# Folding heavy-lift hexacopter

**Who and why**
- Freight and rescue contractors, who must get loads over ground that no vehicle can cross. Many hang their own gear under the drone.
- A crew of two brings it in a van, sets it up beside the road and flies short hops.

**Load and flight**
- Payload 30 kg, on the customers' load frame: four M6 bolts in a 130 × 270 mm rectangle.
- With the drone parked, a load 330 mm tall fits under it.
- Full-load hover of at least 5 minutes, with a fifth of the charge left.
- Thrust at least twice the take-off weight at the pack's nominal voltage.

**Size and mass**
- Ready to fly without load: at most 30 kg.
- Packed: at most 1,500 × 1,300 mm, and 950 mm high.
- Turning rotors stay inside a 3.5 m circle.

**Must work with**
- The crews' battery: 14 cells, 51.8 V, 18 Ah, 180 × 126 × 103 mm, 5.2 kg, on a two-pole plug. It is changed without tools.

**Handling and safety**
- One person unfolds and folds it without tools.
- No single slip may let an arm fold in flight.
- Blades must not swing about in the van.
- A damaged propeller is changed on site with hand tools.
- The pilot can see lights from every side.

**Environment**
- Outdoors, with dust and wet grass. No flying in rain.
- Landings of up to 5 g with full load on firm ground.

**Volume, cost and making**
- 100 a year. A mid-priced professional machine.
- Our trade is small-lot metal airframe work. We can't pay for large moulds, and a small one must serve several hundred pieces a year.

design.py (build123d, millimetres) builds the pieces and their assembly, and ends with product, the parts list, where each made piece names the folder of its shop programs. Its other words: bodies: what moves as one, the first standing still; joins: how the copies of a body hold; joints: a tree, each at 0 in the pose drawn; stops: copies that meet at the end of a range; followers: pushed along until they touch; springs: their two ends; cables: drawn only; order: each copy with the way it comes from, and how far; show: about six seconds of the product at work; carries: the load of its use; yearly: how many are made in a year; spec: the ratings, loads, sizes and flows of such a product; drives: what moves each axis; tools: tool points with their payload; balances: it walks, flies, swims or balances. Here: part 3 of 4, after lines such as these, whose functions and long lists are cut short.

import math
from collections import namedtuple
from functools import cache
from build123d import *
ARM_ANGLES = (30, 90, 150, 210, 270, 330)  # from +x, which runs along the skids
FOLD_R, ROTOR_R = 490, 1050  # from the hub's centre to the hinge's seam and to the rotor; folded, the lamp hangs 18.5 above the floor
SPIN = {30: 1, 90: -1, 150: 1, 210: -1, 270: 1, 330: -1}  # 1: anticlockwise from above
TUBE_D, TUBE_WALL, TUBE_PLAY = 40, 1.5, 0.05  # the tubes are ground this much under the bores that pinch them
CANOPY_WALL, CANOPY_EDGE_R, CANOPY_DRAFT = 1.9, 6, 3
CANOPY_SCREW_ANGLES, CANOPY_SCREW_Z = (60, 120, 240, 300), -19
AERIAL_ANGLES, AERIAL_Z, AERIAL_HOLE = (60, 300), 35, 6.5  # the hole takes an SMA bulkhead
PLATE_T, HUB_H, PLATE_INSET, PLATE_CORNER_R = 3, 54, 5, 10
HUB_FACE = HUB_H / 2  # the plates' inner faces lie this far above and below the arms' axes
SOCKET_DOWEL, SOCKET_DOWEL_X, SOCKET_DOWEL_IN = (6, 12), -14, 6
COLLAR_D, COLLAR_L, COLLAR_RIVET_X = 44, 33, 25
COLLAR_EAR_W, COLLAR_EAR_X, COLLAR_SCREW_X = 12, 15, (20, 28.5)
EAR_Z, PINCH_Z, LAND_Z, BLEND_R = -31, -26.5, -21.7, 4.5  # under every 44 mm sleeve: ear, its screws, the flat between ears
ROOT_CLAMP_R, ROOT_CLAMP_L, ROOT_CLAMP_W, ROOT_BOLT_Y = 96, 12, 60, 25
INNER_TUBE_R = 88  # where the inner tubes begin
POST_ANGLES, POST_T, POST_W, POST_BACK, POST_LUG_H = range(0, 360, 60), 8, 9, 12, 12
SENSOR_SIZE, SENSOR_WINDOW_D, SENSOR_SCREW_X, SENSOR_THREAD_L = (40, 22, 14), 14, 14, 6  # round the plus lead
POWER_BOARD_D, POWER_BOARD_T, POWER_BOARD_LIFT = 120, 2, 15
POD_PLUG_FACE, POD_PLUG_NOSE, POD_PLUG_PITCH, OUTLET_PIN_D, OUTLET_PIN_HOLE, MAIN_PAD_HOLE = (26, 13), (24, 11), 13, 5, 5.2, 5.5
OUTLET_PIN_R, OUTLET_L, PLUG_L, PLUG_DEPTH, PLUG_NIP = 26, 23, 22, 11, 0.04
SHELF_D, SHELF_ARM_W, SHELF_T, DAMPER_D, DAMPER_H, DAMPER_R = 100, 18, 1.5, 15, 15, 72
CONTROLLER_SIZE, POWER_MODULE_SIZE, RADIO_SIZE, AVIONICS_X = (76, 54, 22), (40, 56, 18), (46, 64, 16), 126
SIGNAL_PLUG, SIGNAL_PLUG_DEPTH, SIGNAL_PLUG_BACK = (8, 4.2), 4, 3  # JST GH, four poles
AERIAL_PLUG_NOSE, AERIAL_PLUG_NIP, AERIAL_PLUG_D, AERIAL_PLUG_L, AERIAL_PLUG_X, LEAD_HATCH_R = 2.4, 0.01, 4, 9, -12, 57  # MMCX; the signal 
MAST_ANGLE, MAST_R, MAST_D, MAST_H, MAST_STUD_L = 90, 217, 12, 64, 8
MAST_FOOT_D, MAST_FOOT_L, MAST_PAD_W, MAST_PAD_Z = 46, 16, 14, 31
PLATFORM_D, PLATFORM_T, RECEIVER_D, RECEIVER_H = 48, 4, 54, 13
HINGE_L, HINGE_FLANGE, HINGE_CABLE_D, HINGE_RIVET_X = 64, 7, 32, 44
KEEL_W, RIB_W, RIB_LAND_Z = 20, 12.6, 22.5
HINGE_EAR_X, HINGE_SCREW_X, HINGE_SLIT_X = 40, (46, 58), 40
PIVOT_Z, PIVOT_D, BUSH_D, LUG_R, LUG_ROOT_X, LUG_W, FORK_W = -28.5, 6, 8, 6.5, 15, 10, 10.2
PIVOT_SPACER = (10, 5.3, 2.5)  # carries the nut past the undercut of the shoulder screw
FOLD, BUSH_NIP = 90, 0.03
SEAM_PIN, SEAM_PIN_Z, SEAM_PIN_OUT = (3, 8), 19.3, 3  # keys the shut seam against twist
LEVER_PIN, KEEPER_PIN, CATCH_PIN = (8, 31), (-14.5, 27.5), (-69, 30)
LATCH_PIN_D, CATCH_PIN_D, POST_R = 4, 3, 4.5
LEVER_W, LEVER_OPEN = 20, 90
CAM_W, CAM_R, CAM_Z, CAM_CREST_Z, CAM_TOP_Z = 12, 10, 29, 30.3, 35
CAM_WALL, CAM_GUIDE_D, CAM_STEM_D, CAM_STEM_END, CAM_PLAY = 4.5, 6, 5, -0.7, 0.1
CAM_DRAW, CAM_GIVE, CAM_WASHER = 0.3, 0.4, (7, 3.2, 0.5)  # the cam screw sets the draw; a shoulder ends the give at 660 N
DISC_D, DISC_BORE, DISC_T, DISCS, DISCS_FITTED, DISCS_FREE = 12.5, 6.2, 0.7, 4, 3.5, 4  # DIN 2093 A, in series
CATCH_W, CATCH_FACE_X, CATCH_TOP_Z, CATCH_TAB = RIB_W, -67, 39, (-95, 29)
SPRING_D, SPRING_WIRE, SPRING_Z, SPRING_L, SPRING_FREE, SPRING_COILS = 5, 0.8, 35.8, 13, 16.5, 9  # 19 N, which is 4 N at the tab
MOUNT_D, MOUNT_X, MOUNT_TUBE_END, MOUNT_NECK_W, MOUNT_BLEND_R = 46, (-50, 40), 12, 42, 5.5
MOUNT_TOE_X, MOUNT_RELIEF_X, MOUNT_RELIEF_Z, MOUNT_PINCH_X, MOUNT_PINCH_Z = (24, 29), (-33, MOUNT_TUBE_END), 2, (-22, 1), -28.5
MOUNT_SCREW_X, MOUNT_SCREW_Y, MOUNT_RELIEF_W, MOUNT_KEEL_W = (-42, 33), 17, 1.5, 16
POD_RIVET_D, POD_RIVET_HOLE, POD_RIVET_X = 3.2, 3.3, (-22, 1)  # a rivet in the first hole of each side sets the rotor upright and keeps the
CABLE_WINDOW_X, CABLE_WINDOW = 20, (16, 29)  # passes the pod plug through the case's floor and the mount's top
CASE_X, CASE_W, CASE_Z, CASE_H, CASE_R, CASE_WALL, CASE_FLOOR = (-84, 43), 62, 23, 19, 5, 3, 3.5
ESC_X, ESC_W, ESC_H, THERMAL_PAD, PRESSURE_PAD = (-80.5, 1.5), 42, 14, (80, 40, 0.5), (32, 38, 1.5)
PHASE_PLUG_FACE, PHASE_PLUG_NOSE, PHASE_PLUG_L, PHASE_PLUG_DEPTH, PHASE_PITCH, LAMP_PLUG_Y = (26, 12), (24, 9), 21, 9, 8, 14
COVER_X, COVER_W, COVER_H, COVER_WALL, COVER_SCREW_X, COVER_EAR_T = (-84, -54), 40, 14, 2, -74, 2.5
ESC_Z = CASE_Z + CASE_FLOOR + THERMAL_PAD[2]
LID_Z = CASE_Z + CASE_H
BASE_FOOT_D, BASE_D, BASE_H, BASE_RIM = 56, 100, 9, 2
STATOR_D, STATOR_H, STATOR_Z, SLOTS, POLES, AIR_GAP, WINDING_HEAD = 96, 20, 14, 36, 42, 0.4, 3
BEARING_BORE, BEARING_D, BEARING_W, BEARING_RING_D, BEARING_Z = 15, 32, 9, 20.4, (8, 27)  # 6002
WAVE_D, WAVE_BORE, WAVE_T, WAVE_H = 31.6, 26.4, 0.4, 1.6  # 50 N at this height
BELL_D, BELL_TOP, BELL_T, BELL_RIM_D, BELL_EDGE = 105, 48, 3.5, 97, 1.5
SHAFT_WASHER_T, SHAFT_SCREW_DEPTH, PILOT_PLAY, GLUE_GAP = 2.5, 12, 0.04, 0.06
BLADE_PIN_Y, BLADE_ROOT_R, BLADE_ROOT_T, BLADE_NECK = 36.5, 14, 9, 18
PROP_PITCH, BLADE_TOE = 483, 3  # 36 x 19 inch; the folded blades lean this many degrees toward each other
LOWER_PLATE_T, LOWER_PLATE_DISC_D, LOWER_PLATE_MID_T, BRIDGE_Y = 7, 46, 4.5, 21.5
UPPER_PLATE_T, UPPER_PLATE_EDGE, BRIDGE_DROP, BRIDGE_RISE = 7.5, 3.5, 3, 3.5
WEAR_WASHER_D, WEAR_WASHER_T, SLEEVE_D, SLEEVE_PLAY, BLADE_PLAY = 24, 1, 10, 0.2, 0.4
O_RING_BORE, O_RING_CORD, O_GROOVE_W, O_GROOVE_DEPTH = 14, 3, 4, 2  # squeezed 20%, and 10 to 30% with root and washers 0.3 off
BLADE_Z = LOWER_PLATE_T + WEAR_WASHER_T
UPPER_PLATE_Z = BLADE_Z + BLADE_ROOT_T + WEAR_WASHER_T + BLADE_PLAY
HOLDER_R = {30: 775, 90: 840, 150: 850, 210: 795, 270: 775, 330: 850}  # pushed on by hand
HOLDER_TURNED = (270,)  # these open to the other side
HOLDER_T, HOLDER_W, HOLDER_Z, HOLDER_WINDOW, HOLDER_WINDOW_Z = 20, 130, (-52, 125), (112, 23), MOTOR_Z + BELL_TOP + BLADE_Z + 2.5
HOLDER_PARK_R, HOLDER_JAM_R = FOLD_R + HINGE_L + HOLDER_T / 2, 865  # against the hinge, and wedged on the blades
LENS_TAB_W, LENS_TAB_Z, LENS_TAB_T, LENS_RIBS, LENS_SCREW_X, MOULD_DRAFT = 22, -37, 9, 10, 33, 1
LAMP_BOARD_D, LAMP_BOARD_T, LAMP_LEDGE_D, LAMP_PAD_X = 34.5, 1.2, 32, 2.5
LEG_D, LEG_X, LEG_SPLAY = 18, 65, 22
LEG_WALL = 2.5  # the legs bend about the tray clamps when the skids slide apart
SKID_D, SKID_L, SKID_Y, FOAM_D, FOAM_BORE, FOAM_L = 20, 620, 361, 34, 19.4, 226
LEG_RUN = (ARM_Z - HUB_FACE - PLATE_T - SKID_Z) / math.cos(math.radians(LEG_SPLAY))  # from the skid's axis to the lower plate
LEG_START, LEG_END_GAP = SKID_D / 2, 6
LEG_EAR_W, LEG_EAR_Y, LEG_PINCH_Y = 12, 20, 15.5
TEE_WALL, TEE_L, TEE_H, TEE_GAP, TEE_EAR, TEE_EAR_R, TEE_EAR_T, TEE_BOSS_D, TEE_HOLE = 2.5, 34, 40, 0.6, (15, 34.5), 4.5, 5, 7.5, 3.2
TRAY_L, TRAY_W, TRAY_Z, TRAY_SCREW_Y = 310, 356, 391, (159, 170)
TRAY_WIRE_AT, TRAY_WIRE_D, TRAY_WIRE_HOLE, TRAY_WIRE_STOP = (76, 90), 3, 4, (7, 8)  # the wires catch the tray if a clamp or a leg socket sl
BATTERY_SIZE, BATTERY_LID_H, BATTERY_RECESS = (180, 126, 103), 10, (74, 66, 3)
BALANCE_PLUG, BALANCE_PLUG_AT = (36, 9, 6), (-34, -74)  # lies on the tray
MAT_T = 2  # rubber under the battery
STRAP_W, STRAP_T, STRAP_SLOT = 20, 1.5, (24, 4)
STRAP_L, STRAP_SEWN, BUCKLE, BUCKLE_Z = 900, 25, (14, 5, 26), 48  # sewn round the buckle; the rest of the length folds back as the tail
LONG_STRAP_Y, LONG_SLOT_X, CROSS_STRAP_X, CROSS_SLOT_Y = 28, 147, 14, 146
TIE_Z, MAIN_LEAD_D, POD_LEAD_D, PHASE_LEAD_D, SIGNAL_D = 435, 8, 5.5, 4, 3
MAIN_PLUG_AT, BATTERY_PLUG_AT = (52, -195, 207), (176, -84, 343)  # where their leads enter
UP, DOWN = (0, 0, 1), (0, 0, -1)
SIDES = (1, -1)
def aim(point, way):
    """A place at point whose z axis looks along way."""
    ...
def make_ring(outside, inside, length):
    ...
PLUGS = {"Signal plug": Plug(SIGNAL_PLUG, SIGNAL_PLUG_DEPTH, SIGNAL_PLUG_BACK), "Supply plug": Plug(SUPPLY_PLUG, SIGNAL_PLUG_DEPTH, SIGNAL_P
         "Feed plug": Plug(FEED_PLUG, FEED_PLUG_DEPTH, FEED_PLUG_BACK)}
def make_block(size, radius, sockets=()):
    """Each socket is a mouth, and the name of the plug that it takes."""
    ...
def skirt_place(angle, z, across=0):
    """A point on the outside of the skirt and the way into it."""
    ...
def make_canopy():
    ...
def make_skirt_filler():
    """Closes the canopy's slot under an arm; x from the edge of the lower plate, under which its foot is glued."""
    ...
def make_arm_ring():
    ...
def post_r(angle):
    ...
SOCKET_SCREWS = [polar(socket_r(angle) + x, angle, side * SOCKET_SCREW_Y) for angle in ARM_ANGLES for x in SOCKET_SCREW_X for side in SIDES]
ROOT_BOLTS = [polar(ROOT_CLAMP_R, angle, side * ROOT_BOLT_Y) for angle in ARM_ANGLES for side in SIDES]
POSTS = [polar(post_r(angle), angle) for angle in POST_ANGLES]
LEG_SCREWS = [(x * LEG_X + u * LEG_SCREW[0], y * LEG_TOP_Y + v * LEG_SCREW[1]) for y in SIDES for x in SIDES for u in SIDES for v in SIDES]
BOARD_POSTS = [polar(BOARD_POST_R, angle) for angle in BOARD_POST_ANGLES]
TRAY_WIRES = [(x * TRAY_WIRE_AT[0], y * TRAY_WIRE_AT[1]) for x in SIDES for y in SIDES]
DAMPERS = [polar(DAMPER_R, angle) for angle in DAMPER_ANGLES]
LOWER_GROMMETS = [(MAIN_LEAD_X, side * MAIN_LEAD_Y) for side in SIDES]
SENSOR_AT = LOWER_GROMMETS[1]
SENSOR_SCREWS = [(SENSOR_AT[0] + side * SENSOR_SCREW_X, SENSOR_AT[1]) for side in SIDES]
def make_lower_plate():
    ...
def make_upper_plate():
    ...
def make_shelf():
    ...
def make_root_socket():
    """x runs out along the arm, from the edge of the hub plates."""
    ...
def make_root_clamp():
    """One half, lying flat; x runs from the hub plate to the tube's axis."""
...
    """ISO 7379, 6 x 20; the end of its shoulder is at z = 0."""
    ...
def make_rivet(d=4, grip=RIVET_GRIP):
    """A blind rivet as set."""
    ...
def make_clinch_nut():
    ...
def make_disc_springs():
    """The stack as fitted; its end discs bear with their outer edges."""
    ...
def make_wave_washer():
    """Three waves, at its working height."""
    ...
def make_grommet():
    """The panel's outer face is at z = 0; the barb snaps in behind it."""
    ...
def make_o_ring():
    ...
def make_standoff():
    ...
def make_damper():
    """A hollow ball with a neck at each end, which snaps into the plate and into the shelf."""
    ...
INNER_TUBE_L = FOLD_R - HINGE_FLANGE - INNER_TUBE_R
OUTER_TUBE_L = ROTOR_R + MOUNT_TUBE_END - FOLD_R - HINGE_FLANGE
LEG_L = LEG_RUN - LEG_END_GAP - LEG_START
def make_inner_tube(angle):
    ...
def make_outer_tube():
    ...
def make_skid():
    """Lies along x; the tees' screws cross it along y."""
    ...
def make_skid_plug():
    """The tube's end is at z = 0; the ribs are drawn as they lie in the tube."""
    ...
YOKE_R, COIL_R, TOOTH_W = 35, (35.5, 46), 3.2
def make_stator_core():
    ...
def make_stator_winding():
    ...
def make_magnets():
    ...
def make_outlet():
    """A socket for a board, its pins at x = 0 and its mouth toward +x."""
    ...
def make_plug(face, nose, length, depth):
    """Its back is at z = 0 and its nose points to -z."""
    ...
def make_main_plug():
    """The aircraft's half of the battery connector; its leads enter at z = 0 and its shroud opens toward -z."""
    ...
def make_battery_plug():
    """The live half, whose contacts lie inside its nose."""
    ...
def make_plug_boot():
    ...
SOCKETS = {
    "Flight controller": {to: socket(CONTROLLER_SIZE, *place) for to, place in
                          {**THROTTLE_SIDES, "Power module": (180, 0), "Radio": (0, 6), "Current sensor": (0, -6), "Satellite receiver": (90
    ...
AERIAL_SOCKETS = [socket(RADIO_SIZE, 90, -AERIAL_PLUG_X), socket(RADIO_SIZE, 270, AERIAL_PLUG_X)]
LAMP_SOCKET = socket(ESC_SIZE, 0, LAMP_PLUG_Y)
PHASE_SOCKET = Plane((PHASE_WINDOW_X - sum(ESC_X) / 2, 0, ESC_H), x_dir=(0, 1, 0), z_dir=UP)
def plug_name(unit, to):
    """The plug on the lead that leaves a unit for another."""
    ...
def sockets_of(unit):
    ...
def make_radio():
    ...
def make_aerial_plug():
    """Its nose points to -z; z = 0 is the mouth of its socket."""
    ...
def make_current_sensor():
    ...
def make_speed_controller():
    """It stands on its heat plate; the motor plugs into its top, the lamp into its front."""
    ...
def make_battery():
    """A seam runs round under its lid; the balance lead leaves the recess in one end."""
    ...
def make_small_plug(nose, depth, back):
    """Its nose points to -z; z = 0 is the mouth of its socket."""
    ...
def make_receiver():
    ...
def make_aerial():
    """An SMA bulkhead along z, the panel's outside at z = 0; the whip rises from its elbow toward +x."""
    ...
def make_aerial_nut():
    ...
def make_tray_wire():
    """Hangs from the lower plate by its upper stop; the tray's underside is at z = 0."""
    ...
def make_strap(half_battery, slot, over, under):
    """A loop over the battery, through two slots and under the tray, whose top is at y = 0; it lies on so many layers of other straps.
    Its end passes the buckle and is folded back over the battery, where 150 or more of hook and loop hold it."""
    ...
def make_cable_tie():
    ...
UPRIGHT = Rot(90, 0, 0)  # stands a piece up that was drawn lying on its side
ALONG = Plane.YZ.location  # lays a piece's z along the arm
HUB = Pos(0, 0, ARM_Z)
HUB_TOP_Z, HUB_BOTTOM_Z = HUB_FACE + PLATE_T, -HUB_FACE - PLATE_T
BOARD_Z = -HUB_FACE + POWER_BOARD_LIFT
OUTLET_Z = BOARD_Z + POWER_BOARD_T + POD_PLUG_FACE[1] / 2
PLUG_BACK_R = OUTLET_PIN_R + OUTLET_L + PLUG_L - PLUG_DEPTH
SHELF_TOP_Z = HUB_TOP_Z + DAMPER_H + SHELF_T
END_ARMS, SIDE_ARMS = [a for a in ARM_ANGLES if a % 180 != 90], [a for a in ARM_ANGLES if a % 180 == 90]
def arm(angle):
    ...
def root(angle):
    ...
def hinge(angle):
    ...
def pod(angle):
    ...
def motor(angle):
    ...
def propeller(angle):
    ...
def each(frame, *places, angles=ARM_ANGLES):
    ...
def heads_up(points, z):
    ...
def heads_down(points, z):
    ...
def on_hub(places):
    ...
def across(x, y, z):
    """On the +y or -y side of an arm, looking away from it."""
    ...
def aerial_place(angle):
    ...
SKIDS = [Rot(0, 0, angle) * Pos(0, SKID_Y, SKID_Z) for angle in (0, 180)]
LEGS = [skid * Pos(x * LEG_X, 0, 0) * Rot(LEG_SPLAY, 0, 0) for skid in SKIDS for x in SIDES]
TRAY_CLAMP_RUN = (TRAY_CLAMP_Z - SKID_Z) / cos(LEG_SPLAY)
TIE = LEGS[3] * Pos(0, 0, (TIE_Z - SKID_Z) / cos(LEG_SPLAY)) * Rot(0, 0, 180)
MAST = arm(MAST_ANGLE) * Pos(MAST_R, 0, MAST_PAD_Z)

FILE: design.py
HANGING_PLUGS = [Pos(MAIN_PLUG_AT) * Rot(0, 22, -55), Pos(BATTERY_PLUG_AT) * Rot(0, 8, 20)]
BLADE_PLACES = [Pos(0, side * BLADE_PIN_Y, BLADE_Z) * Rot(0, 0, 180 + side * BLADE_TOE) for side in SIDES]
TEE_FACE = TEE_GAP / 2 + TEE_EAR_T
ESC = Pos(sum(ESC_X) / 2, 0, ESC_Z)
POD_RIVET_GRIP = (MOUNT_D - TUBE_D) / 2 + TUBE_WALL + 0.2


def on_legs(*places):
    return [leg * place for leg in LEGS for place in places]


PLACES = {
    "Lower plate": [HUB * Pos(0, 0, HUB_BOTTOM_Z)],
    "Upper plate": [HUB * Pos(0, 0, HUB_FACE)],
    "Root socket": each(root, Pos()),
    "Socket dowel": each(root, *[aim((SOCKET_DOWEL_X, 0, side * (HUB_FACE - SOCKET_DOWEL_IN)), (0, 0, side)) for side in SIDES]),
    "Socket top screw": on_hub(heads_up(SOCKET_SCREWS, HUB_TOP_Z)),
    "Socket bottom screw": on_hub(heads_down(SOCKET_SCREWS, HUB_BOTTOM_Z)),
    "Collar screw": each(root, *[across(x, COLLAR_EAR_W / 2, PINCH_Z) for x in COLLAR_SCREW_X]),
    "Collar rivet": each(root, Pos(COLLAR_RIVET_X, 0, COLLAR_D / 2)),
    "Root clamp": each(arm, *[Plane((ROOT_CLAMP_R - ROOT_CLAMP_L / 2, 0, -side * HUB_FACE), (0, 0, side), (1, 0, 0)).location for side in SIDES]),
    "Root bolt": on_hub(heads_down(ROOT_BOLTS, HUB_BOTTOM_Z)),
    "Root nut": on_hub(heads_up(ROOT_BOLTS, HUB_TOP_Z)),
    "Hub post": [arm(angle) * Pos(post_r(angle), POST_T / 2, 0) * UPRIGHT for angle in POST_ANGLES],
    "Post top screw": on_hub(heads_up(POSTS, HUB_TOP_Z)),
    "Post bottom screw": on_hub(heads_down(POSTS, HUB_BOTTOM_Z)),
    "Arm ring": each(root, ALONG),
    "Skirt filler": each(root, Pos()),
    "Canopy": [HUB],
    "Canopy screw": [HUB * aim(point, -Vector(way)) for point, way in (skirt_place(angle, CANOPY_SCREW_Z) for angle in CANOPY_SCREW_ANGLES)],
    "Grommet": on_hub(heads_down(LOWER_GROMMETS, HUB_BOTTOM_Z)),
    "Current sensor": [HUB * Pos(*SENSOR_AT, -HUB_FACE)],
    "Sensor screw": on_hub(heads_down(SENSOR_SCREWS, HUB_BOTTOM_Z)),
    "Board post": on_hub(heads_up(BOARD_POSTS, -HUB_FACE)),
    "Board post screw": on_hub(heads_down(BOARD_POSTS, HUB_BOTTOM_Z)),
    "Power board": [HUB * Pos(0, 0, BOARD_Z)],
    "Board screw": on_hub(heads_up(BOARD_POSTS, BOARD_Z + POWER_BOARD_T)),
    "Power outlet": each(arm, Pos(OUTLET_PIN_R, 0, BOARD_Z + POWER_BOARD_T)),
    "Pod plug": each(arm, Pos(PLUG_BACK_R, 0, OUTLET_Z) * ALONG),
    "Damper": on_hub(heads_up(DAMPERS, HUB_TOP_Z)),
    "Avionics shelf": [HUB * Pos(0, 0, SHELF_TOP_Z - SHELF_T)],
    "Flight controller": [HUB * Pos(0, 0, SHELF_TOP_Z)],
    "Power module": [HUB * Pos(-AVIONICS_X, 0, HUB_TOP_Z)],
    "Radio": [HUB * Pos(AVIONICS_X, 0, HUB_TOP_Z)],
    "Aerial": each(aerial_place, Pos(), angles=AERIAL_ANGLES),
    "Aerial nut": each(aerial_place, aim((0, 0, -CANOPY_WALL), DOWN), angles=AERIAL_ANGLES),
    "Mast foot": [MAST * Pos(-MAST_FOOT_L / 2, 0, -MAST_PAD_Z) * ALONG],
    "Mast foot screw": [MAST * across(0, COLLAR_EAR_W / 2, MAST_PINCH_Z - MAST_PAD_Z)],
    "Mast": [MAST],
    "Mast platform": [MAST * Pos(0, 0, MAST_H)],
    "Platform screw": [MAST * Pos(0, 0, MAST_H + PLATFORM_T)],
    "Satellite receiver": [MAST * Pos(0, 0, MAST_H + PLATFORM_T)],
    "Inner tube": each(arm, Pos(), angles=END_ARMS),
    "Side inner tube": each(arm, Pos(), angles=SIDE_ARMS),
    "Inner hinge half": each(hinge, Pos()),
    "Outer hinge half": each(hinge, Pos()),
    "Hinge screw": each(hinge, *[across(way * x, KEEL_W / 2, PINCH_Z) for way in (-1, 1) for x in HINGE_SCREW_X]),
    "Hinge rivet": each(hinge, *[across(way * HINGE_RIVET_X, COLLAR_D / 2, 0) for way in (-1, 1)]),
    "Pivot bush": each(hinge, aim((0, -LUG_W / 2, PIVOT_Z), (0, 1, 0))),
    "Pivot screw": each(hinge, aim((0, -KEEL_W / 2, PIVOT_Z), (0, 1, 0))),
    "Pivot spacer": each(hinge, across(0, -KEEL_W / 2, PIVOT_Z)),
    "Pivot nut": each(hinge, across(0, -KEEL_W / 2 - PIVOT_SPACER[2], PIVOT_Z)),
    "Seam pin": each(hinge, Pos(-SEAM_PIN_OUT, 0, SEAM_PIN_Z) * ALONG),
    "Latch cam": each(hinge, UPRIGHT),
    "Cam spring": each(hinge, Pos(CAM_BACK_X, 0, CAM_Z) * ALONG),
    "Cam washer": each(hinge, Pos(CAM_DRAW, 0, CAM_Z) * ALONG),
    "Cam screw": each(hinge, Pos(CAM_DRAW + CAM_WASHER[2], 0, CAM_Z) * ALONG),
    "Latch lever": each(hinge, UPRIGHT),
    "Lever pin": each(hinge, UPRIGHT * Pos(*LEVER_PIN, -LEVER_W / 2)),
    "Keeper pin": each(hinge, UPRIGHT * Pos(*KEEPER_PIN, -LEVER_W / 2)),
    "Catch": each(hinge, UPRIGHT),
    "Catch pin": each(hinge, UPRIGHT * Pos(*CATCH_PIN, -LEVER_W / 2)),
    "Catch spring": each(hinge, Pos(CATCH_FACE_X, 0, SPRING_Z) * ALONG),
    "Outer tube": each(arm, Pos()),
    "Blade holder": [arm(angle) * Pos(HOLDER_R[angle], 0, 0) * Rot(0, 0, 180 * (angle in HOLDER_TURNED)) * ALONG * Pos(0, 0, -HOLDER_T / 2) for angle in ARM_ANGLES],
    "Pod mount": each(pod, Pos()),
    "Mount pinch screw": each(pod, *[across(x, MOUNT_KEEL_W / 2, MOUNT_PINCH_Z) for x in MOUNT_PINCH_X]),
    "Pod rivet": each(pod, *[across(POD_RIVET_X[0], side * MOUNT_D / 2, 0) for side in SIDES]),
    "Controller case": each(pod, Pos(0, 0, CASE_Z)),
    "Mount screw": each(pod, *heads_up(MOUNT_SCREWS, CASE_Z + CASE_FLOOR)),
    "Thermal pad": each(pod, ESC * Pos(0, 0, -THERMAL_PAD[2])),
    "Speed controller": each(pod, ESC),
    "Pressure pad": each(pod, ESC * Pos(0, 0, ESC_H)),
    "Lamp plug": each(pod, ESC * LAMP_SOCKET.location),
    "Phase plug": each(pod, ESC * PHASE_SOCKET.location * Pos(0, 0, PHASE_PLUG_L - PHASE_PLUG_DEPTH)),
    "Controller lid": each(pod, Pos(0, 0, LID_Z)),
    "Lid nut": each(motor, *heads_up(CASE_SCREWS, 0)),
    "Case screw": each(pod, *heads_down(CASE_SCREWS, CASE_Z)),
    "Phase cover": each(motor, Pos()),
    "Cover screw": each(motor, *heads_up(COVER_SCREWS, COVER_EAR_T)),
    "Motor base": each(motor, Pos()),
    "Base screw": each(pod, *heads_down(BASE_SCREWS, LID_Z)),
    "Stator core": each(motor, Pos()),
    "Stator winding": each(motor, Pos()),
    "Bearing outer ring": each(motor, *[Pos(0, 0, z) for z in BEARING_Z]),
    "Bearing inner ring": each(motor, *[Pos(0, 0, z) for z in BEARING_Z]),
    "Wave washer": each(motor, Pos(0, 0, BEARING_Z[1] - WAVE_H)),
    "Bearing spacer": each(motor, Pos(0, 0, BEARING_Z[0] + BEARING_W)),
    "Rotor shaft": each(motor, Pos()),
    "Shaft washer": each(motor, Pos(0, 0, BEARING_Z[0] - SHAFT_WASHER_T)),
    "Shaft screw": each(motor, aim((0, 0, BEARING_Z[0] - SHAFT_WASHER_T), DOWN)),
    "Bell": each(motor, Pos()),
    "Bell screw": each(motor, *heads_up(BELL_SCREWS, BELL_TOP)),
    "Rotor ring": each(motor, Pos()),
    "Magnet set": each(motor, Pos()),
    "Lower blade clamp": each(propeller, Pos()),
    "Propeller screw": each(propeller, *heads_up(PROP_SCREWS, LOWER_PLATE_MID_T)),
    "Blade sleeve": each(propeller, *heads_up(BLADE_PINS, LOWER_PLATE_T)),
    "Wear washer": each(propeller, *heads_up(BLADE_PINS, LOWER_PLATE_T), *heads_up(BLADE_PINS, BLADE_Z + BLADE_ROOT_T)),
    "Blade CCW": each(propeller, *BLADE_PLACES, angles=[angle for angle in ARM_ANGLES if SPIN[angle] > 0]),
    "Blade CW": each(propeller, *BLADE_PLACES, angles=[angle for angle in ARM_ANGLES if SPIN[angle] < 0]),
    "Friction ring": each(propeller, *heads_up(BLADE_PINS, UPPER_PLATE_Z + (O_GROOVE_DEPTH - BLADE_PLAY) / 2)),
    "Upper blade clamp": each(propeller, Pos(0, 0, UPPER_PLATE_Z)),
    "Blade bolt": each(propeller, *heads_up(BLADE_PINS, UPPER_PLATE_Z + UPPER_PLATE_T)),
    "Lens": each(pod, Pos(MOUNT_X[1], 0, 0) * ALONG),
    "Lamp board": each(pod, Pos(MOUNT_X[1] + LAMP_BOARD_Z, 0, 0) * ALONG),
    "Lens screw": each(pod, *[across(LENS_SCREW_X, side * MOUNT_D / 2, 0) for side in SIDES]),
    "Leg socket": on_legs(Pos(0, 0, LEG_RUN)),
    "Leg socket screw": on_hub(heads_up(LEG_SCREWS, -HUB_FACE)),
    "Leg pinch screw": on_legs(*[aim((LEG_EAR_W / 2, LEG_PINCH_Y, z), (1, 0, 0)) for z in (*[LEG_RUN + z for z in LEG_PINCH_Z], TRAY_CLAMP_RUN)]),
    "Leg": on_legs(Pos(0, 0, LEG_START)),
    "Tray clamp": on_legs(Pos(0, 0, TRAY_CLAMP_RUN)),
    "Tray": [Pos(0, 0, TRAY_Z - PLATE_T)],
    "Tray screw": heads_up(TRAY_SCREWS, TRAY_Z),
    "Load spacer": heads_down(PAYLOAD_BOLTS, TRAY_Z - PLATE_T),
    "Tray wire": heads_up(TRAY_WIRES, TRAY_Z - PLATE_T),

    "Tee half": on_legs(UPRIGHT, Rot(0, 0, 180) * UPRIGHT),
    "Tee ear screw": on_legs(*[across(x, TEE_FACE, z) for x, z in TEE_SCREWS]),
    "Skid screw": on_legs(across(0, TEE_BOSS_TOP, 0)),
    "Tee nut": on_legs(*[across(x, -TEE_FACE, z) for x, z in TEE_SCREWS], across(0, -TEE_BOSS_TOP, 0)),
    "Skid": [skid * Rot(LEG_SPLAY, 0, 0) for skid in SKIDS],
    "Skid sleeve": [skid * aim((x * (SKID_L / 2 - FOAM_L), 0, 0), (x, 0, 0)) for skid in SKIDS for x in SIDES],
    "Skid plug": [skid * aim((x * SKID_L / 2, 0, 0), (x, 0, 0)) for skid in SKIDS for x in SIDES],
    "Battery mat": [Pos(0, 0, TRAY_Z)],
    "Battery": [Pos(0, 0, TRAY_Z + MAT_T)],
    "Balance plug": [Pos(*BALANCE_PLUG_AT, TRAY_Z)],
    "Long strap": [Pos(0, side * LONG_STRAP_Y, TRAY_Z) * UPRIGHT for side in SIDES],
    "Cross strap": [Pos(side * CROSS_STRAP_X, 0, TRAY_Z) * ALONG for side in SIDES],
    "Cable tie": [TIE],
    "Main plug": HANGING_PLUGS[:1],
    "Battery plug": HANGING_PLUGS[1:],
    "Plug boot": HANGING_PLUGS,
}
PLUGGED = {(unit, to): PLACES[unit][0] * mouth.location for unit, mouths in SOCKETS.items() for to, mouth in mouths.items()}
PLUG_ENDS = {name: [end for end in PLUGGED if plug_name(*end) == name] for name in PLUGS}
PLACES.update({name: [PLUGGED[end] for end in ends] for name, ends in PLUG_ENDS.items()})
PLACES["Aerial plug"] = [PLACES["Radio"][0] * mouth.location for mouth in AERIAL_SOCKETS]
# Stainless A2-70, but class 12.9 with zinc flake on the rotor and at the fold pivots.
# The canopy and lens screws touch ABS and PC, and lock by a dry nylon patch; every other screw in a tapped metal hole goes in with threadlocker.
ROTOR_SCREWS = ("Shaft screw", "Bell screw", "Propeller screw", "Blade bolt")
SCREWS = {
    "Socket top screw": ("ISO7380", 4, 10), "Socket bottom screw": ("ISO7380", 4, 10), "Collar screw": ("ISO4762", 3, 12), "Root bolt": ("ISO4762", 4, 70),
    "Post top screw": ("ISO7380", 3, 10), "Post bottom screw": ("ISO7380", 3, 10), "Canopy screw": ("ISO7380", 3, 6), "Board post screw": ("ISO7380", 3, 10),
    "Board screw": ("ISO7380", 3, 8), "Sensor screw": ("ISO7380", 3, 8), "Cam screw": ("ISO7380", 3, 6), "Mast foot screw": ("ISO4762", 3, 12),
    "Platform screw": ("ISO10642", 4, 10), "Hinge screw": ("ISO4762", 3, 20), "Mount pinch screw": ("ISO4762", 4, 16), "Mount screw": ("ISO10642", 4, 10),
    "Case screw": ("ISO4762", 3, 25), "Cover screw": ("ISO7380", 3, 12), "Base screw": ("ISO10642", 4, 10), "Shaft screw": ("ISO4762", 5, 12),
    "Propeller screw": ("ISO4762", 4, 12), "Blade bolt": ("ISO4762", 6, 25), "Lens screw": ("ISO7380", 3, 6), "Leg socket screw": ("ISO7380", 4, 10),
    "Leg pinch screw": ("ISO4762", 3, 12), "Tray screw": ("ISO7380", 4, 10), "Tee ear screw": ("ISO4762", 3, 16), "Skid screw": ("ISO4762", 3, 30),
    "Bell screw": ("ISO10642", 3, 8),
}


def placed(name, piece=None):
    """Every copy of a piece; a screw is known by its name."""
    piece = make_screw(*SCREWS[name]) if piece is None else piece
    return [place * piece for place in PLACES[name]]


if __name__ == "__main__":
    assembly = Compound(children=[
        *placed("Lower plate", make_lower_plate()),  # Lower plate
        *placed("Upper plate", make_upper_plate()),  # Upper plate
        *placed("Root socket", make_root_socket()),  # Root socket
        *placed("Socket dowel", make_dowel(*SOCKET_DOWEL)),  # Socket dowel
        *placed("Socket top screw"),  # Socket top screw
        *placed("Socket bottom screw"),  # Socket bottom screw
        *placed("Collar screw"),  # Collar screw
        *placed("Collar rivet", make_rivet()),  # Collar rivet
        *placed("Root clamp", make_root_clamp()),  # Root clamp
        *placed("Root bolt"),  # Root bolt
        *placed("Root nut", make_lock_nut(4)),  # Root nut
        *placed("Hub post", make_hub_post()),  # Hub post
        *placed("Post top screw"),  # Post top screw
        *placed("Post bottom screw"),  # Post bottom screw
        *placed("Arm ring", make_arm_ring()),  # Arm ring
        *placed("Skirt filler", make_skirt_filler()),  # Skirt filler
        *placed("Canopy", make_canopy()),  # Canopy
        *placed("Canopy screw"),  # Canopy screw
        *placed("Grommet", make_grommet()),  # Grommet
        *placed("Current sensor", make_current_sensor()),  # Current sensor
        *placed("Sensor screw"),  # Sensor screw
        *placed("Board post", make_standoff()),  # Board post
        *placed("Board post screw"),  # Board post screw
        *placed("Power board", make_power_board()),  # Power board
        *placed("Board screw"),  # Board screw
        *placed("Power outlet", make_outlet()),  # Power outlet
        *placed("Pod plug", make_plug(POD_PLUG_FACE, POD_PLUG_NOSE, PLUG_L, PLUG_DEPTH)),  # Pod plug
        *placed("Damper", make_damper()),  # Damper
        *placed("Avionics shelf", make_shelf()),  # Avionics shelf
        *placed("Flight controller", make_block(CONTROLLER_SIZE, 4, sockets_of("Flight controller"))),  # Flight controller
        *placed("Power module", make_block(POWER_MODULE_SIZE, 3, sockets_of("Power module"))),  # Power module
        *placed("Radio", make_radio()),  # Radio
        *placed("Signal plug", make_small_plug(*PLUGS["Signal plug"])),  # Signal plug
        *placed("Supply plug", make_small_plug(*PLUGS["Supply plug"])),  # Supply plug
        *placed("Feed plug", make_small_plug(*PLUGS["Feed plug"])),  # Feed plug
        *placed("Aerial", make_aerial()),  # Aerial
        *placed("Aerial nut", make_aerial_nut()),  # Aerial nut
        *placed("Aerial plug", make_aerial_plug()),  # Aerial plug
        *placed("Mast foot", make_mast_foot()),  # Mast foot
        *placed("Mast foot screw"),  # Mast foot screw
        *placed("Mast", make_mast()),  # Mast
        *placed("Mast platform", make_platform()),  # Mast platform
        *placed("Platform screw"),  # Platform screw
        *placed("Satellite receiver", make_receiver()),  # Satellite receiver
        *placed("Inner tube", make_inner_tube(END_ARMS[0])),  # Inner tube
        *placed("Side inner tube", make_inner_tube(SIDE_ARMS[0])),  # Side inner tube
        *placed("Inner hinge half", make_inner_hinge()),  # Inner hinge half
        *placed("Outer hinge half", make_outer_hinge()),  # Outer hinge half
        *placed("Hinge screw"),  # Hinge screw
        *placed("Hinge rivet", make_rivet()),  # Hinge rivet
        *placed("Pivot bush", make_ring(BUSH_D + BUSH_NIP, PIVOT_D + 0.04, LUG_W)),  # Pivot bush
        *placed("Pivot screw", make_pivot_screw()),  # Pivot screw
        *placed("Pivot spacer", make_pivot_spacer()),  # Pivot spacer
        *placed("Pivot nut", make_lock_nut(5)),  # Pivot nut
        *placed("Seam pin", make_dowel(*SEAM_PIN)),  # Seam pin
        *placed("Latch cam", make_latch_cam()),  # Latch cam
        *placed("Cam spring", make_disc_springs()),  # Cam spring
        *placed("Cam washer", make_ring(*CAM_WASHER)),  # Cam washer
        *placed("Cam screw"),  # Cam screw
        *placed("Latch lever", make_lever()),  # Latch lever
        *placed("Lever pin", make_dowel(LATCH_PIN_D, LEVER_W)),  # Lever pin
        *placed("Keeper pin", make_dowel(LATCH_PIN_D, LEVER_W)),  # Keeper pin
        *placed("Catch", make_catch()),  # Catch
        *placed("Catch pin", make_dowel(CATCH_PIN_D, LEVER_W)),  # Catch pin
        *placed("Catch spring", make_catch_spring()),  # Catch spring
        *placed("Outer tube", make_outer_tube()),  # Outer tube
        *placed("Blade holder", make_blade_holder()),  # Blade holder
        *placed("Pod mount", make_pod_mount()),  # Pod mount
        *placed("Mount pinch screw"),  # Mount pinch screw
        *placed("Pod rivet", make_rivet(POD_RIVET_D, POD_RIVET_GRIP)),  # Pod rivet
        *placed("Controller case", make_controller_case()),  # Controller case
        *placed("Mount screw"),  # Mount screw
        *placed("Thermal pad", make_pad(*THERMAL_PAD)),  # Thermal pad
        *placed("Speed controller", make_speed_controller()),  # Speed controller
        *placed("Pressure pad", make_pressure_pad()),  # Pressure pad
        *placed("Lamp plug", make_small_plug(*PLUGS["Signal plug"])),  # Lamp plug
        *placed("Phase plug", make_plug(PHASE_PLUG_FACE, PHASE_PLUG_NOSE, PHASE_PLUG_L, PHASE_PLUG_DEPTH)),  # Phase plug
        *placed("Controller lid", make_controller_lid()),  # Controller lid
        *placed("Lid nut", make_clinch_nut()),  # Lid nut
        *placed("Case screw"),  # Case screw
        *placed("Phase cover", make_phase_cover()),  # Phase cover
        *placed("Cover screw"),  # Cover screw
        *placed("Motor base", make_motor_base()),  # Motor base
        *placed("Base screw"),  # Base screw
        *placed("Stator core", make_stator_core()),  # Stator core
        *placed("Stator winding", make_stator_winding()),  # Stator winding
        *placed("Bearing outer ring", make_ring(BEARING_D, BEARING_RING_D + 0.2, BEARING_W)),  # Bearing outer ring
        *placed("Bearing inner ring", make_ring(BEARING_RING_D, BEARING_BORE, BEARING_W)),  # Bearing inner ring
        *placed("Wave washer", make_wave_washer()),  # Wave washer
        *placed("Bearing spacer", make_bearing_spacer()),  # Bearing spacer
        *placed("Rotor shaft", make_rotor_shaft()),  # Rotor shaft
        *placed("Shaft washer", make_shaft_washer()),  # Shaft washer
        *placed("Shaft screw"),  # Shaft screw
        *placed("Bell", make_bell()),  # Bell
        *placed("Bell screw"),  # Bell screw
        *placed("Rotor ring", make_rotor_ring()),  # Rotor ring
        *placed("Magnet set", make_magnets()),  # Magnet set
        *placed("Lower blade clamp", make_lower_blade_clamp()),  # Lower blade clamp
        *placed("Propeller screw"),  # Propeller screw
        *placed("Blade sleeve", make_blade_sleeve()),  # Blade sleeve
        *placed("Wear washer", make_wear_washer()),  # Wear washer
        *placed("Blade CCW", make_blade(1)),  # Blade CCW
        *placed("Blade CW", make_blade(-1)),  # Blade CW
        *placed("Friction ring", make_o_ring()),  # Friction ring
        *placed("Upper blade clamp", make_upper_blade_clamp()),  # Upper blade clamp
        *placed("Blade bolt"),  # Blade bolt
        *placed("Lens", make_lens()),  # Lens
        *placed("Lamp board", make_lamp_board()),  # Lamp board
        *placed("Lens screw"),  # Lens screw
        *placed("Leg socket", make_leg_socket()),  # Leg socket
        *placed("Leg socket screw"),  # Leg socket screw
        *placed("Leg pinch screw"),  # Leg pinch screw
        *placed("Leg", make_ring(LEG_D - TUBE_PLAY, LEG_D - 2 * LEG_WALL, LEG_L)),  # Leg
        *placed("Tray clamp", make_tray_clamp()),  # Tray clamp
        *placed("Tray", make_tray()),  # Tray
        *placed("Tray screw"),  # Tray screw
        *placed("Load spacer", make_load_spacer()),  # Load spacer
        *placed("Tray wire", make_tray_wire()),  # Tray wire
        *placed("Tee half", make_tee_half()),  # Tee half
        *placed("Tee ear screw"),  # Tee ear screw
        *placed("Skid screw"),  # Skid screw
        *placed("Tee nut", make_lock_nut(3)),  # Tee nut
        *placed("Skid", make_skid()),  # Skid
        *placed("Skid sleeve", make_skid_sleeve()),  # Skid sleeve
        *placed("Skid plug", make_skid_plug()),  # Skid plug
        *placed("Battery mat", make_battery_mat()),  # Battery mat
        *placed("Battery", make_battery()),  # Battery
        *placed("Balance plug", make_block(BALANCE_PLUG, 1)),  # Balance plug
        *placed("Long strap", make_strap(BATTERY_SIZE[0] / 2, LONG_SLOT_X, 2, 1)),  # Long strap
        *placed("Cross strap", make_strap(BATTERY_SIZE[1] / 2, CROSS_SLOT_Y, 0, 0)),  # Cross strap
        *placed("Cable tie", make_cable_tie()),  # Cable tie
        *placed("Main plug", make_main_plug()),  # Main plug
        *placed("Battery plug", make_battery_plug()),  # Battery plug
        *placed("Plug boot", make_plug_boot()),  # Plug boot
    ])


# ================================================================ product
ALUMINIUM, STRONG_ALUMINIUM, ANODISED, BLACK = "aluminium 6061-T6", "aluminium 7075-T6", "black anodised", "black paint"
CONNECTOR = "two-pole anti-spark battery connector, 10 mm contacts, 250 A, 750 A for seconds"
MOTOR = "frameless outrunner motor 9620, 100 KV, 36N42P, 60 V, 5 N m continuous in the rotor wash, 11 N m peak"
ARMS = dict(enumerate(ARM_ANGLES, 1))


def made(name, material, finish, **more):
    return {name: {"folder": name.lower().replace(" ", "_"), "material": material, "finish": finish, **more}}


def bought(name, sold_as, material, finish, grams, **more):
    return {name: {"bought": sold_as, "material": material, "finish": finish, "grams": grams, **more}}


def thread(male, d, pitch, start, end):
    return {"male": male, "d": d, "pitch": pitch, "from": [0, 0, start], "to": [0, 0, end]}


def carbon_tube(name, d, length, wall=TUBE_WALL):
    grams = round(1.55e-3 * math.pi * (d - wall) * wall * length)
    return bought(name, f"roll-wrapped carbon fibre tube {d} x {d - 2 * wall:g}, {length:.0f} long", "carbon fibre", "#26272b plastic", grams)


def every(name):
    return [f"{name}-{n + 1}" for n in range(len(PLACES[name]))]


def of(name, k, parts=len(ARM_ANGLES)):
    """The copies of a piece that belong to arm k (or to leg k, of four)."""
    if name == "Inner tube" and ARMS[k] in SIDE_ARMS:
        return [f"Side inner tube-{SIDE_ARMS.index(ARMS[k]) + 1}"]
    if name == "Inner tube":
        return [f"Inner tube-{END_ARMS.index(ARMS[k]) + 1}"]
    if name == "Blade":
        return of("Blade CCW" if SPIN[ARMS[k]] > 0 else "Blade CW", (k + 1) // 2, parts // 2)
    count = len(PLACES[name]) // parts
    return every(name)[(k - 1) * count:k * count]


def one(name, k):
    return of(name, k)[0]


def at(frame, x, y, z):
    return [round(v, 3) for v in (frame * Pos(x, y, z)).position]


def way(frame, x, y, z):
    return [round(v, 6) for v in ((frame * Pos(x, y, z)).position - frame.position).normalized()]


def pieces():
    milled = ("Root socket", "Root clamp", "Hub post", "Mast platform", "Pod mount", "Controller case", "Controller lid", "Motor base", "Bell", "Leg socket", "Tray clamp")
    highly_loaded = ("Inner hinge half", "Outer hinge half", "Latch lever", "Catch", "Lower blade clamp", "Upper blade clamp")
    entries = [
        *[made(name, ALUMINIUM, ANODISED) for name in milled],
        *[made(name, STRONG_ALUMINIUM, ANODISED) for name in highly_loaded],
        *[made(name, ALUMINIUM, ANODISED) for name in ("Lower plate", "Upper plate", "Tray", "Load spacer")],
        made("Avionics shelf", "phenolic laminate", "#2b2a2a plastic"),
        made("Mast foot", ALUMINIUM, ANODISED, threads=[{"male": False, "d": 6, "pitch": 1, "from": [0, MAST_PAD_Z, MAST_FOOT_L / 2], "to": [0, TUBE_D / 2, MAST_FOOT_L / 2]}]),
        made("Mast", ALUMINIUM, ANODISED, threads=[thread(True, 6, 1, -MAST_RELIEF[1], -MAST_STUD_L)]),
        made("Canopy", "ABS", "#12b0ee paint"),
        made("Skirt filler", "PA12", "#12b0ee paint"),
        made("Arm ring", "rubber EPDM", "black rubber"),
        made("Battery mat", "rubber EPDM", "black rubber"),
        made("Power board", "FR4", "green"),
        made("Lamp board", "FR4", "white"),
        made("Latch cam", "stainless steel 420", "stainless steel"),
        made("Pivot spacer", "stainless steel 303", "stainless steel"),
        made("Pressure pad", "foam", "#2a2b2e foam"),
        made("Catch spring", "stainless steel 304", "stainless steel"),
        made("Blade holder", "foam", "#2a2b2e foam"),
        made("Phase cover", "PA12", "black plastic"),
        made("Rotor ring", "mild steel S235", BLACK),
        made("Rotor shaft", "alloy steel 42CrMo4", "nickel"),
        made("Bearing spacer", "stainless steel 303", "stainless steel"),
        made("Shaft washer", "stainless steel 303", "stainless steel"),
        made("Blade sleeve", "stainless steel 303", "stainless steel"),
        made("Wear washer", "acetal (POM)", "black plastic"),
        made("Lens", "PC", "clear"),
        made("Tee half", "PA6-GF30", "black plastic"),
        made("Skid sleeve", "foam", "#37373b foam"),
        *[{name: {"bought": f"{standard} M{d}x{length}", "finish": "zinc steel" if name in ROTOR_SCREWS else "stainless steel"}} for name, (standard, d, length) in SCREWS.items()],
        *[{name: {"bought": f"ISO10511 M{d}"}} for name, d in (("Root nut", 4), ("Pivot nut", 5), ("Tee nut", 3))],
        *[bought(name, f"hardened dowel pin {d} m6 x {length}, stainless steel C1, ISO 8734", "hardened stainless steel 420", "stainless steel", round(6.1e-3 * d * d * length, 1))
          for name, d, length in (("Lever pin", LATCH_PIN_D, LEVER_W), ("Keeper pin", LATCH_PIN_D, LEVER_W), ("Catch pin", CATCH_PIN_D, LEVER_W), ("Seam pin", *SEAM_PIN))],
        {"Socket dowel": {"bought": "ISO2338 {}x{}".format(*SOCKET_DOWEL), "finish": "stainless steel"}},
        {"Cam washer": {"bought": "ISO7089 M3", "finish": "stainless steel"}},
        {"Lid nut": {"bought": "CLINCH M3"}},
        bought("Cam spring", f"stack of {DISCS} stainless disc springs DIN 2093 A, {DISC_D} x {DISC_BORE} x {DISC_T}, in series, {DISCS_FREE} free, 660 N", "stainless spring steel 301", "stainless steel", 2, flexible=True),
        bought("Wave washer", "wave spring washer for bearing 6201, 31.6 x 26.4 x 0.4, 50 N", "spring steel", "bright steel", 0.744, flexible=True),
        {"Friction ring": {"bought": f"ORING {O_RING_BORE}x{O_RING_CORD}"}},
        *[{name: {"bought": "BEARING 6002"}} for name in ("Bearing outer ring", "Bearing inner ring")],
        *[bought(name, "blind rivet 4 x 8, dome, stainless steel A2, grip 2.5 to 4.5", "stainless steel 304", "stainless steel", 1.2, set=True) for name in ("Collar rivet", "Hinge rivet")],
        bought("Pod rivet", "blind rivet 3.2 x 8, dome, aluminium, grip 3.5 to 5", "aluminium", ANODISED, 0.3, set=True),
        bought("Pivot screw", "shoulder screw 6 x 20, M5, ISO 7379, 12.9, zinc flake, shoulder h8 as coated", "alloy steel 12.9", "zinc steel", 8.2, threads=[thread(True, 5, 0.8, -2.4, -9.5)]),
        bought("Pivot bush", "wrapped composite bush 6 x 8 x 10", "mild steel strip with sintered bronze and PTFE lining", "tin-plated steel", 1.7),
        # The tubes come ground, cut and drilled to order.
        carbon_tube("Inner tube", TUBE_D, INNER_TUBE_L), carbon_tube("Side inner tube", TUBE_D, INNER_TUBE_L), carbon_tube("Outer tube", TUBE_D, OUTER_TUBE_L),
        carbon_tube("Leg", LEG_D, LEG_L, LEG_WALL), carbon_tube("Skid", SKID_D, SKID_L),
        bought("Skid plug", "tube end plug or cap, plug for tube dia. 20 x 1-2", "polyethylene", "black plastic", 1.5),
        bought("Grommet", "barbed push-in cable bush, 8 bore, for a 12 mm hole in a 3 mm panel", "rubber", "black rubber", 1, flexible=True),
        bought("Board post", "nylon hexagon standoff M3 x 15, female-female", "PA6", "black plastic", 0.4, threads=[thread(False, 3, 0.5, 0, 7.5), thread(False, 3, 0.5, POWER_BOARD_LIFT, 7.5)]),
        bought("Damper", "hollow silicone damping ball 15 x 15, snap-in for 8 mm holes, 30 Shore A, 0.4 N/mm", "silicone", "grey rubber", 1.6, flexible=True),
        bought("Stator core", MOTOR, "electrical steel", "dark grey steel", 340),
        bought("Stator winding", MOTOR, "copper", "copper", 170),
        bought("Magnet set", MOTOR, "neodymium magnet", "nickel", 90),
        bought("Speed controller", "potted brushless speed controller, 12 to 14 cells, 120 A, on an aluminium heat plate, with 12 V lamp output", "aluminium", "black paint", 95),
        bought("Thermal pad", "thermal gap pad {} x {} x {}, 3 W/mK".format(*THERMAL_PAD), "silicone", "grey rubber", 4.5),
        bought("Phase plug", "keyed three-pole motor plug, 6 mm contacts, 70 A, 150 A for seconds", "PA6", "black plastic", 14),
        bought("Blade CCW", "folding propeller blade 36 x 19 inch, anticlockwise", "carbon-filled nylon", "#45464d plastic", 88),
        bought("Blade CW", "folding propeller blade 36 x 19 inch, clockwise", "carbon-filled nylon", "#45464d plastic", 88),
        bought("Power outlet", "keyed two-pole board socket, 6.5 mm contacts, 80 A, 150 A for seconds", "PA6", "yellow plastic", 14),
        bought("Pod plug", "keyed two-pole plug, 6.5 mm contacts, 80 A, 150 A for seconds", "PA6", "yellow plastic", 12),
        bought("Main plug", CONNECTOR, "PA6", "#f2b52a plastic", 32),
        bought("Battery plug", CONNECTOR, "PA6", "#f2b52a plastic", 32),
        bought("Plug boot", CONNECTOR, "PA6", "black plastic", 5),
        bought("Flight controller", "flight controller with gyroscopes, accelerometers and barometer, 5 V 5 W", "aluminium", "dark grey paint", 120),
        bought("Power module", "power module, 60 V in, 5 V 5 A and 12 V 3 A out, with voltage sensing", "aluminium", "black paint", 60),
        bought("Current sensor", "Hall current transducer, 800 A, 14 mm window, 5 V 0.1 W", "PA6", "black plastic", 25,
               threads=[{"male": False, "d": 3, "pitch": 0.5, "from": [side * SENSOR_SCREW_X, 0, 0], "to": [side * SENSOR_SCREW_X, 0, SENSOR_THREAD_L]} for side in SIDES]),
        bought("Radio", "radio receiver and data link, 2.4 GHz, 12 V 4 W", "aluminium", "black paint", 70),
        *[bought(name, "JST GH plug, four poles, crimped on its lead", "PA6", "white plastic", 0.2) for name in ("Signal plug", "Lamp plug")],
        bought("Supply plug", "JST GH plug, six poles, 50 V, 1 A a pole, crimped on its lead", "PA6", "white plastic", 0.3),
        bought("Feed plug", "XT30 plug, two poles, 500 V 15 A, soldered on its leads", "PA6", "yellow plastic", 1),
        bought("Aerial plug", "MMCX snap-on coaxial plug, crimped on its lead", "brass", "brass", 0.6),
        bought("Satellite receiver", "satellite receiver with compass, 5 V 0.5 W", "ABS", "#2c2d36 plastic", 35),
        bought("Aerial", "whip aerial 2.4 GHz on an SMA bulkhead", "TPE", "black plastic", 16, threads=[thread(True, 6.35, 0.7, 0, -7)]),
        bought("Aerial nut", "SMA bulkhead nut 1/4-36", "brass", "brass", 0.5, threads=[thread(False, 6.35, 0.7, 0, 2)]),
        bought("Battery", "lithium polymer battery, 14 cells, 51.8 V 18 Ah, 25 C, 50 C for seconds, with fuse, protection board and thermistor", "lithium polymer", "#1d2733 plastic", 5200),
        bought("Balance plug", "balance plug, 15 poles, on the battery's lead", "PA6", "white plastic", 2),
        *[bought(name, f"hook-and-loop cinch strap with buckle {STRAP_W} x {STRAP_L}", "fabric", "black fabric", 24) for name in ("Long strap", "Cross strap")],
        bought("Tray wire", f"stainless steel wire rope {TRAY_WIRE_D} mm, 7 x 19, with two swaged stops, one fitted in place, 3 kN", "stainless steel 304", "stainless steel", 13),
        bought("Cable tie", "nylon cable tie 4.8 wide, drawn round a tube and two leads", "pa66", "natural white nylon", 1.5),
    ]
    return {name: entry for single in entries for name, entry in single.items()}


def bodies():
    outer = ("Outer hinge half", "Pivot bush", "Seam pin", "Outer tube", "Pod mount", "Mount pinch screw", "Pod rivet", "Controller case", "Mount screw", "Thermal pad", "Speed controller",
             "Pressure pad", "Lamp plug", "Phase plug", "Controller lid", "Lid nut", "Case screw", "Phase cover", "Cover screw", "Motor base", "Base screw", "Stator core", "Stator winding",
             "Bearing outer ring", "Wave washer", "Lens", "Lamp board", "Lens screw")
    turning = ("Rotor shaft", "Bearing inner ring", "Bearing spacer", "Shaft washer", "Shaft screw", "Bell", "Bell screw", "Rotor ring", "Magnet set", "Lower blade clamp", "Propeller screw",
               "Blade sleeve", "Wear washer", "Friction ring", "Upper blade clamp", "Blade bolt")
    found = {"frame": ["Lower plate-1"]}
    for k in ARMS:
        found[f"arm {k}"] = [copy for name in outer for copy in of(name, k)] + of("Hinge screw", k)[2:] + of("Hinge rivet", k)[1:]
        found[f"lever {k}"] = [one(name, k) for name in ("Latch lever", "Lever pin", "Keeper pin", "Catch pin", "Catch spring")]
        found[f"catch {k}"] = of("Catch", k)
        found[f"cam {k}"] = [one(name, k) for name in ("Latch cam", "Cam washer", "Cam screw")]
        found[f"rotor {k}"] = [copy for name in turning for copy in of(name, k)]
        found[f"blade {k}a"], found[f"blade {k}b"] = ([copy] for copy in of("Blade", k))
        found[f"holder {k}"] = of("Blade holder", k)
    return found


def joins():
    on_each_arm = (
        ("Root socket", "Inner tube", "clamp"), ("Root clamp", "Inner tube", "clamp"), ("Inner hinge half", "Inner tube", "clamp"), ("Outer hinge half", "Outer tube", "clamp"),
        ("Pod mount", "Outer tube", "clamp"), ("Arm ring", "Root socket", "glue"), ("Pivot bush", "Outer hinge half", "press"), ("Lever pin", "Latch lever", "press"),
        ("Keeper pin", "Latch lever", "press"), ("Catch pin", "Latch lever", "press"), ("Pressure pad", "Speed controller", "glue"), ("Stator core", "Motor base", "glue"),
        ("Seam pin", "Outer hinge half", "press"), ("Bearing inner ring", "Rotor shaft", "press"), ("Rotor ring", "Bell", "glue"), ("Magnet set", "Rotor ring", "glue"),
        ("Lamp board", "Lens", "glue"), ("Pod plug", "Power outlet", "press"), ("Lamp plug", "Speed controller", "press"), ("Phase plug", "Speed controller", "press"),
        ("Lid nut", "Controller lid", "press"), ("Socket dowel", "Root socket", "press"),
    )
    found = [[copy, one(other, k), how] for k in ARMS for name, other, how in on_each_arm for copy in of(name, k)]
    found += [[one("Bearing outer ring", k), one("Motor base", k), "press"] for k in ARMS]
    found += [[copy, f"Leg-{k}", "clamp"] for k in range(1, 5) for name in ("Leg socket", "Tray clamp", "Tee half") for copy in of(name, k, 4)]
    found += [[copy, f"Skid-{k}", how] for k in (1, 2) for name, how in (("Skid sleeve", "press"), ("Skid plug", "press")) for copy in of(name, k, 2)]
    for name, other, how in (("Skirt filler", "Lower plate-1", "glue"), ("Power outlet", "Power board-1", "solder"), ("Flight controller", "Avionics shelf-1", "glue"),
                             ("Power module", "Upper plate-1", "glue"), ("Radio", "Upper plate-1", "glue"), ("Satellite receiver", "Mast platform-1", "glue"),
                             ("Mast foot", "Side inner tube-1", "clamp"), ("Cable tie", "Leg-4", "tie"), ("Long strap", "Tray-1", "tie"), ("Cross strap", "Tray-1", "tie"),
                             ("Grommet", "Lower plate-1", "snap"), ("Damper", "Upper plate-1", "snap"), ("Damper", "Avionics shelf-1", "snap"), ("Aerial plug", "Radio-1", "press"),
                             ("Battery mat", "Tray-1", "glue"), ("Load spacer", "Tray-1", "glue"), ("Tray wire", "Lower plate-1", "tie"), ("Tray wire", "Tray-1", "tie")):
        found += [[copy, other, how] for copy in every(name)]
    found += [[copy, f"{unit}-1", "press"] for name, ends in PLUG_ENDS.items() for copy, (unit, _) in zip(every(name), ends)]
    return found


BLADE_SPREAD = 90 + BLADE_TOE
BLADE_RANGE = [round(BLADE_TOE - BLADE_OVERRUN, 1), round(180 + BLADE_TOE + BLADE_OVERRUN, 1)]


def joints(k, angle):
    level = way(arm(angle), 0, 1, 0)

    def pin(name, on, moves, point, end, **more):
        return {"name": f"{name} {k}", "type": "hinge", "on": on, "moves": f"{moves} {k}", "at": at(hinge(angle), point[0], 0, point[1]), "axis": level, "range": [0, end], **more}

    return [
        # Thrust presses the seam shut, 146 N m at most; the latch carries the arm's weight, 11 N m. Unlatched, the arm is lowered by hand.
        pin("fold", "frame", "arm", (0, PIVOT_Z), FOLD, after={f"catch {k}": CATCH_OPEN, f"lever {k}": LEVER_OPEN}, holds_by=[one("Keeper pin", k), one("Latch cam", k)]),
        # Past centre, the cam holds the lever down with 9 N at its tip; the catch is the second lock. The cam's face is greased.
        pin("lever", f"arm {k}", "lever", LEVER_PIN, LEVER_OPEN, after={f"catch {k}": CATCH_OPEN}, holds_by=[one("Catch", k), one("Inner hinge half", k)]),
        pin("catch", f"lever {k}", "catch", CATCH_PIN, CATCH_OPEN),
        {"name": f"cam {k}", "type": "slide", "on": "frame", "moves": f"cam {k}", "at": at(hinge(angle), -CAM_WALL / 2, 0, CAM_Z), "axis": way(arm(angle), 1, 0, 0), "range": [-CAM_DRAW, CAM_GIVE]},
        {"name": f"rotor {k}", "type": "hinge", "on": f"arm {k}", "moves": f"rotor {k}", "at": at(motor(angle), 0, 0, STATOR_Z + STATOR_H / 2), "axis": [0, 0, SPIN[angle]]},
        *[{"name": f"blade {k}{letter}", "type": "hinge", "on": f"rotor {k}", "moves": f"blade {k}{letter}", "at": at(propeller(angle), 0, side * BLADE_PIN_Y, BLADE_Z + BLADE_ROOT_T / 2),
           "axis": [0, 0, -side], "range": BLADE_RANGE, "holds_by": [washer, blade]} for letter, side, blade, washer in zip("ab", SIDES, of("Blade", k), of("Wear washer", k)[2:])],
        {"name": f"holder {k}", "type": "slide", "on": f"arm {k}", "moves": f"holder {k}", "at": at(arm(angle), HOLDER_R[angle], 0, 0), "axis": way(arm(angle), -1, 0, 0),
         "range": [HOLDER_R[angle] - HOLDER_JAM_R, HOLDER_R[angle] - HOLDER_PARK_R], "holds_by": [one("Blade holder", k), one("Outer tube", k)]},
    ]


def stops(k):
    meetings = [("fold", 0, "Outer hinge half", "Inner hinge half"), ("fold", FOLD, "Outer hinge half", "Inner hinge half"), ("lever", 0, "Latch lever", "Inner hinge half"),
                ("lever", LEVER_OPEN, "Latch lever", "Outer hinge half"), ("catch", 0, "Catch", "Latch lever"), ("catch", CATCH_OPEN, "Catch", "Latch lever"),
                ("cam", -CAM_DRAW, "Cam washer", "Inner hinge half"), ("cam", CAM_GIVE, "Latch cam", "Inner hinge half")]
    ends = [HOLDER_R[ARMS[k]] - r for r in (HOLDER_JAM_R, HOLDER_PARK_R)]
    wedged = of("Blade", k)[SPIN[ARMS[k]] > 0]  # the blade whose leading edge lies outward
    return [{"joint": f"holder {k}", "at": ends[0], "between": [one("Blade holder", k), wedged]},
            {"joint": f"holder {k}", "at": ends[1], "between": [one("Blade holder", k), one("Outer hinge half", k)]},
            *[{"joint": f"{joint} {k}", "at": value, "between": [one(a, k), one(b, k)]} for joint, value, a, b in meetings],
            *[{"joint": f"blade {k}{letter}", "at": value, "between": [blade, one("Upper blade clamp", k)]} for letter, blade in zip("ab", of("Blade", k)) for value in BLADE_RANGE]]


def via(body, frame, point, heading):
    return [body, at(frame, *point), way(frame, *heading)]


def cable(d, colour, *through):
    return {"d": d, "finish": f"{colour} rubber", "through": list(through)}


def plugged(unit, to, heading):
    """The end of a lead, at the back of its plug in a unit."""
    return via("frame", PLUGGED[unit, to], (0, 0, PLUGS[plug_name(unit, to)].back), heading)


def through_arm(k, angle, y, z):
    out, wave = (1, 0, 0), 24
    inner = [via("frame", arm(angle), (FOLD_R - r, y, z + lift), out) for r, lift in ((360, 0), (290, wave), (220, 0), (150, wave), (80, 0))]
    outer = [via(f"arm {k}", arm(angle), (FOLD_R + r, y, z + lift), out) for r, lift in ((80, 0), (150, wave), (220, 0), (290, wave), (360, 0))]
    return inner + outer

def pod_cables(k, angle):
    """The controller's leads leave its front and turn down through the window into the tube."""
    body, out, back, bend = f"arm {k}", (1, 0, 0), (-1, 0, 0), CABLE_WINDOW_X - ESC_X[1]
    top, lamp_plug, phase_plug = ESC_Z + ESC_H / 2, PLACES["Lamp plug"][k - 1], PLACES["Phase plug"][k - 1]

    def into_controller(y):
        return [via(body, pod(angle), (x, y, z), heading) for x, z, heading in ((ESC_X[1], top - 2 * bend, out), (CABLE_WINDOW_X, top - bend, UP), (ESC_X[1], top, back))]

    leads = [cable(POD_LEAD_D, colour, via("frame", arm(angle), (PLUG_BACK_R, y, OUTLET_Z), out), *through_arm(k, angle, y, -11), *into_controller(y))
             for y, colour in ((POD_PLUG_PITCH / 2, "black"), (-POD_PLUG_PITCH / 2, "red"))]
    signal = cable(SIGNAL_D, "grey", plugged("Flight controller", angle, UP), via("frame", arm(angle), (LEAD_HATCH_R, 0, HUB_TOP_Z + 8), DOWN),
                   via("frame", arm(angle), (LEAD_HATCH_R, 0, HUB_FACE), DOWN), via("frame", arm(angle), (INNER_TUBE_R + 4, 0, 4), out), *through_arm(k, angle, 0, -12), *into_controller(0))
    lamp = [cable(1.2, colour, via(body, lamp_plug, (side * 1.2, 0, SIGNAL_PLUG_BACK), UP), via(body, pod(angle), (CABLE_WINDOW_X + 5, 10 + side * 1.2, CASE_Z), DOWN),
                  via(body, pod(angle), (MOUNT_X[1] + LAMP_BOARD_Z, side * LAMP_PAD_X, 0), out)) for side, colour in zip(SIDES, ("red", "black"))]
    phases = [cable(PHASE_LEAD_D, "black", via(body, motor(angle), (1 - COIL_R[0], y, STATOR_Z - WINDING_HEAD), (-1, 0, -1.6)), via(body, motor(angle), (-BASE_D / 2, y, 2.5), back),
                    via(body, phase_plug, (y, -PHASE_PLUG_FACE[1] / 2, -4.5), (0, 1, 0))) for y in (-PHASE_PITCH, 0, PHASE_PITCH)]
    return [*leads, signal, *lamp, *phases]
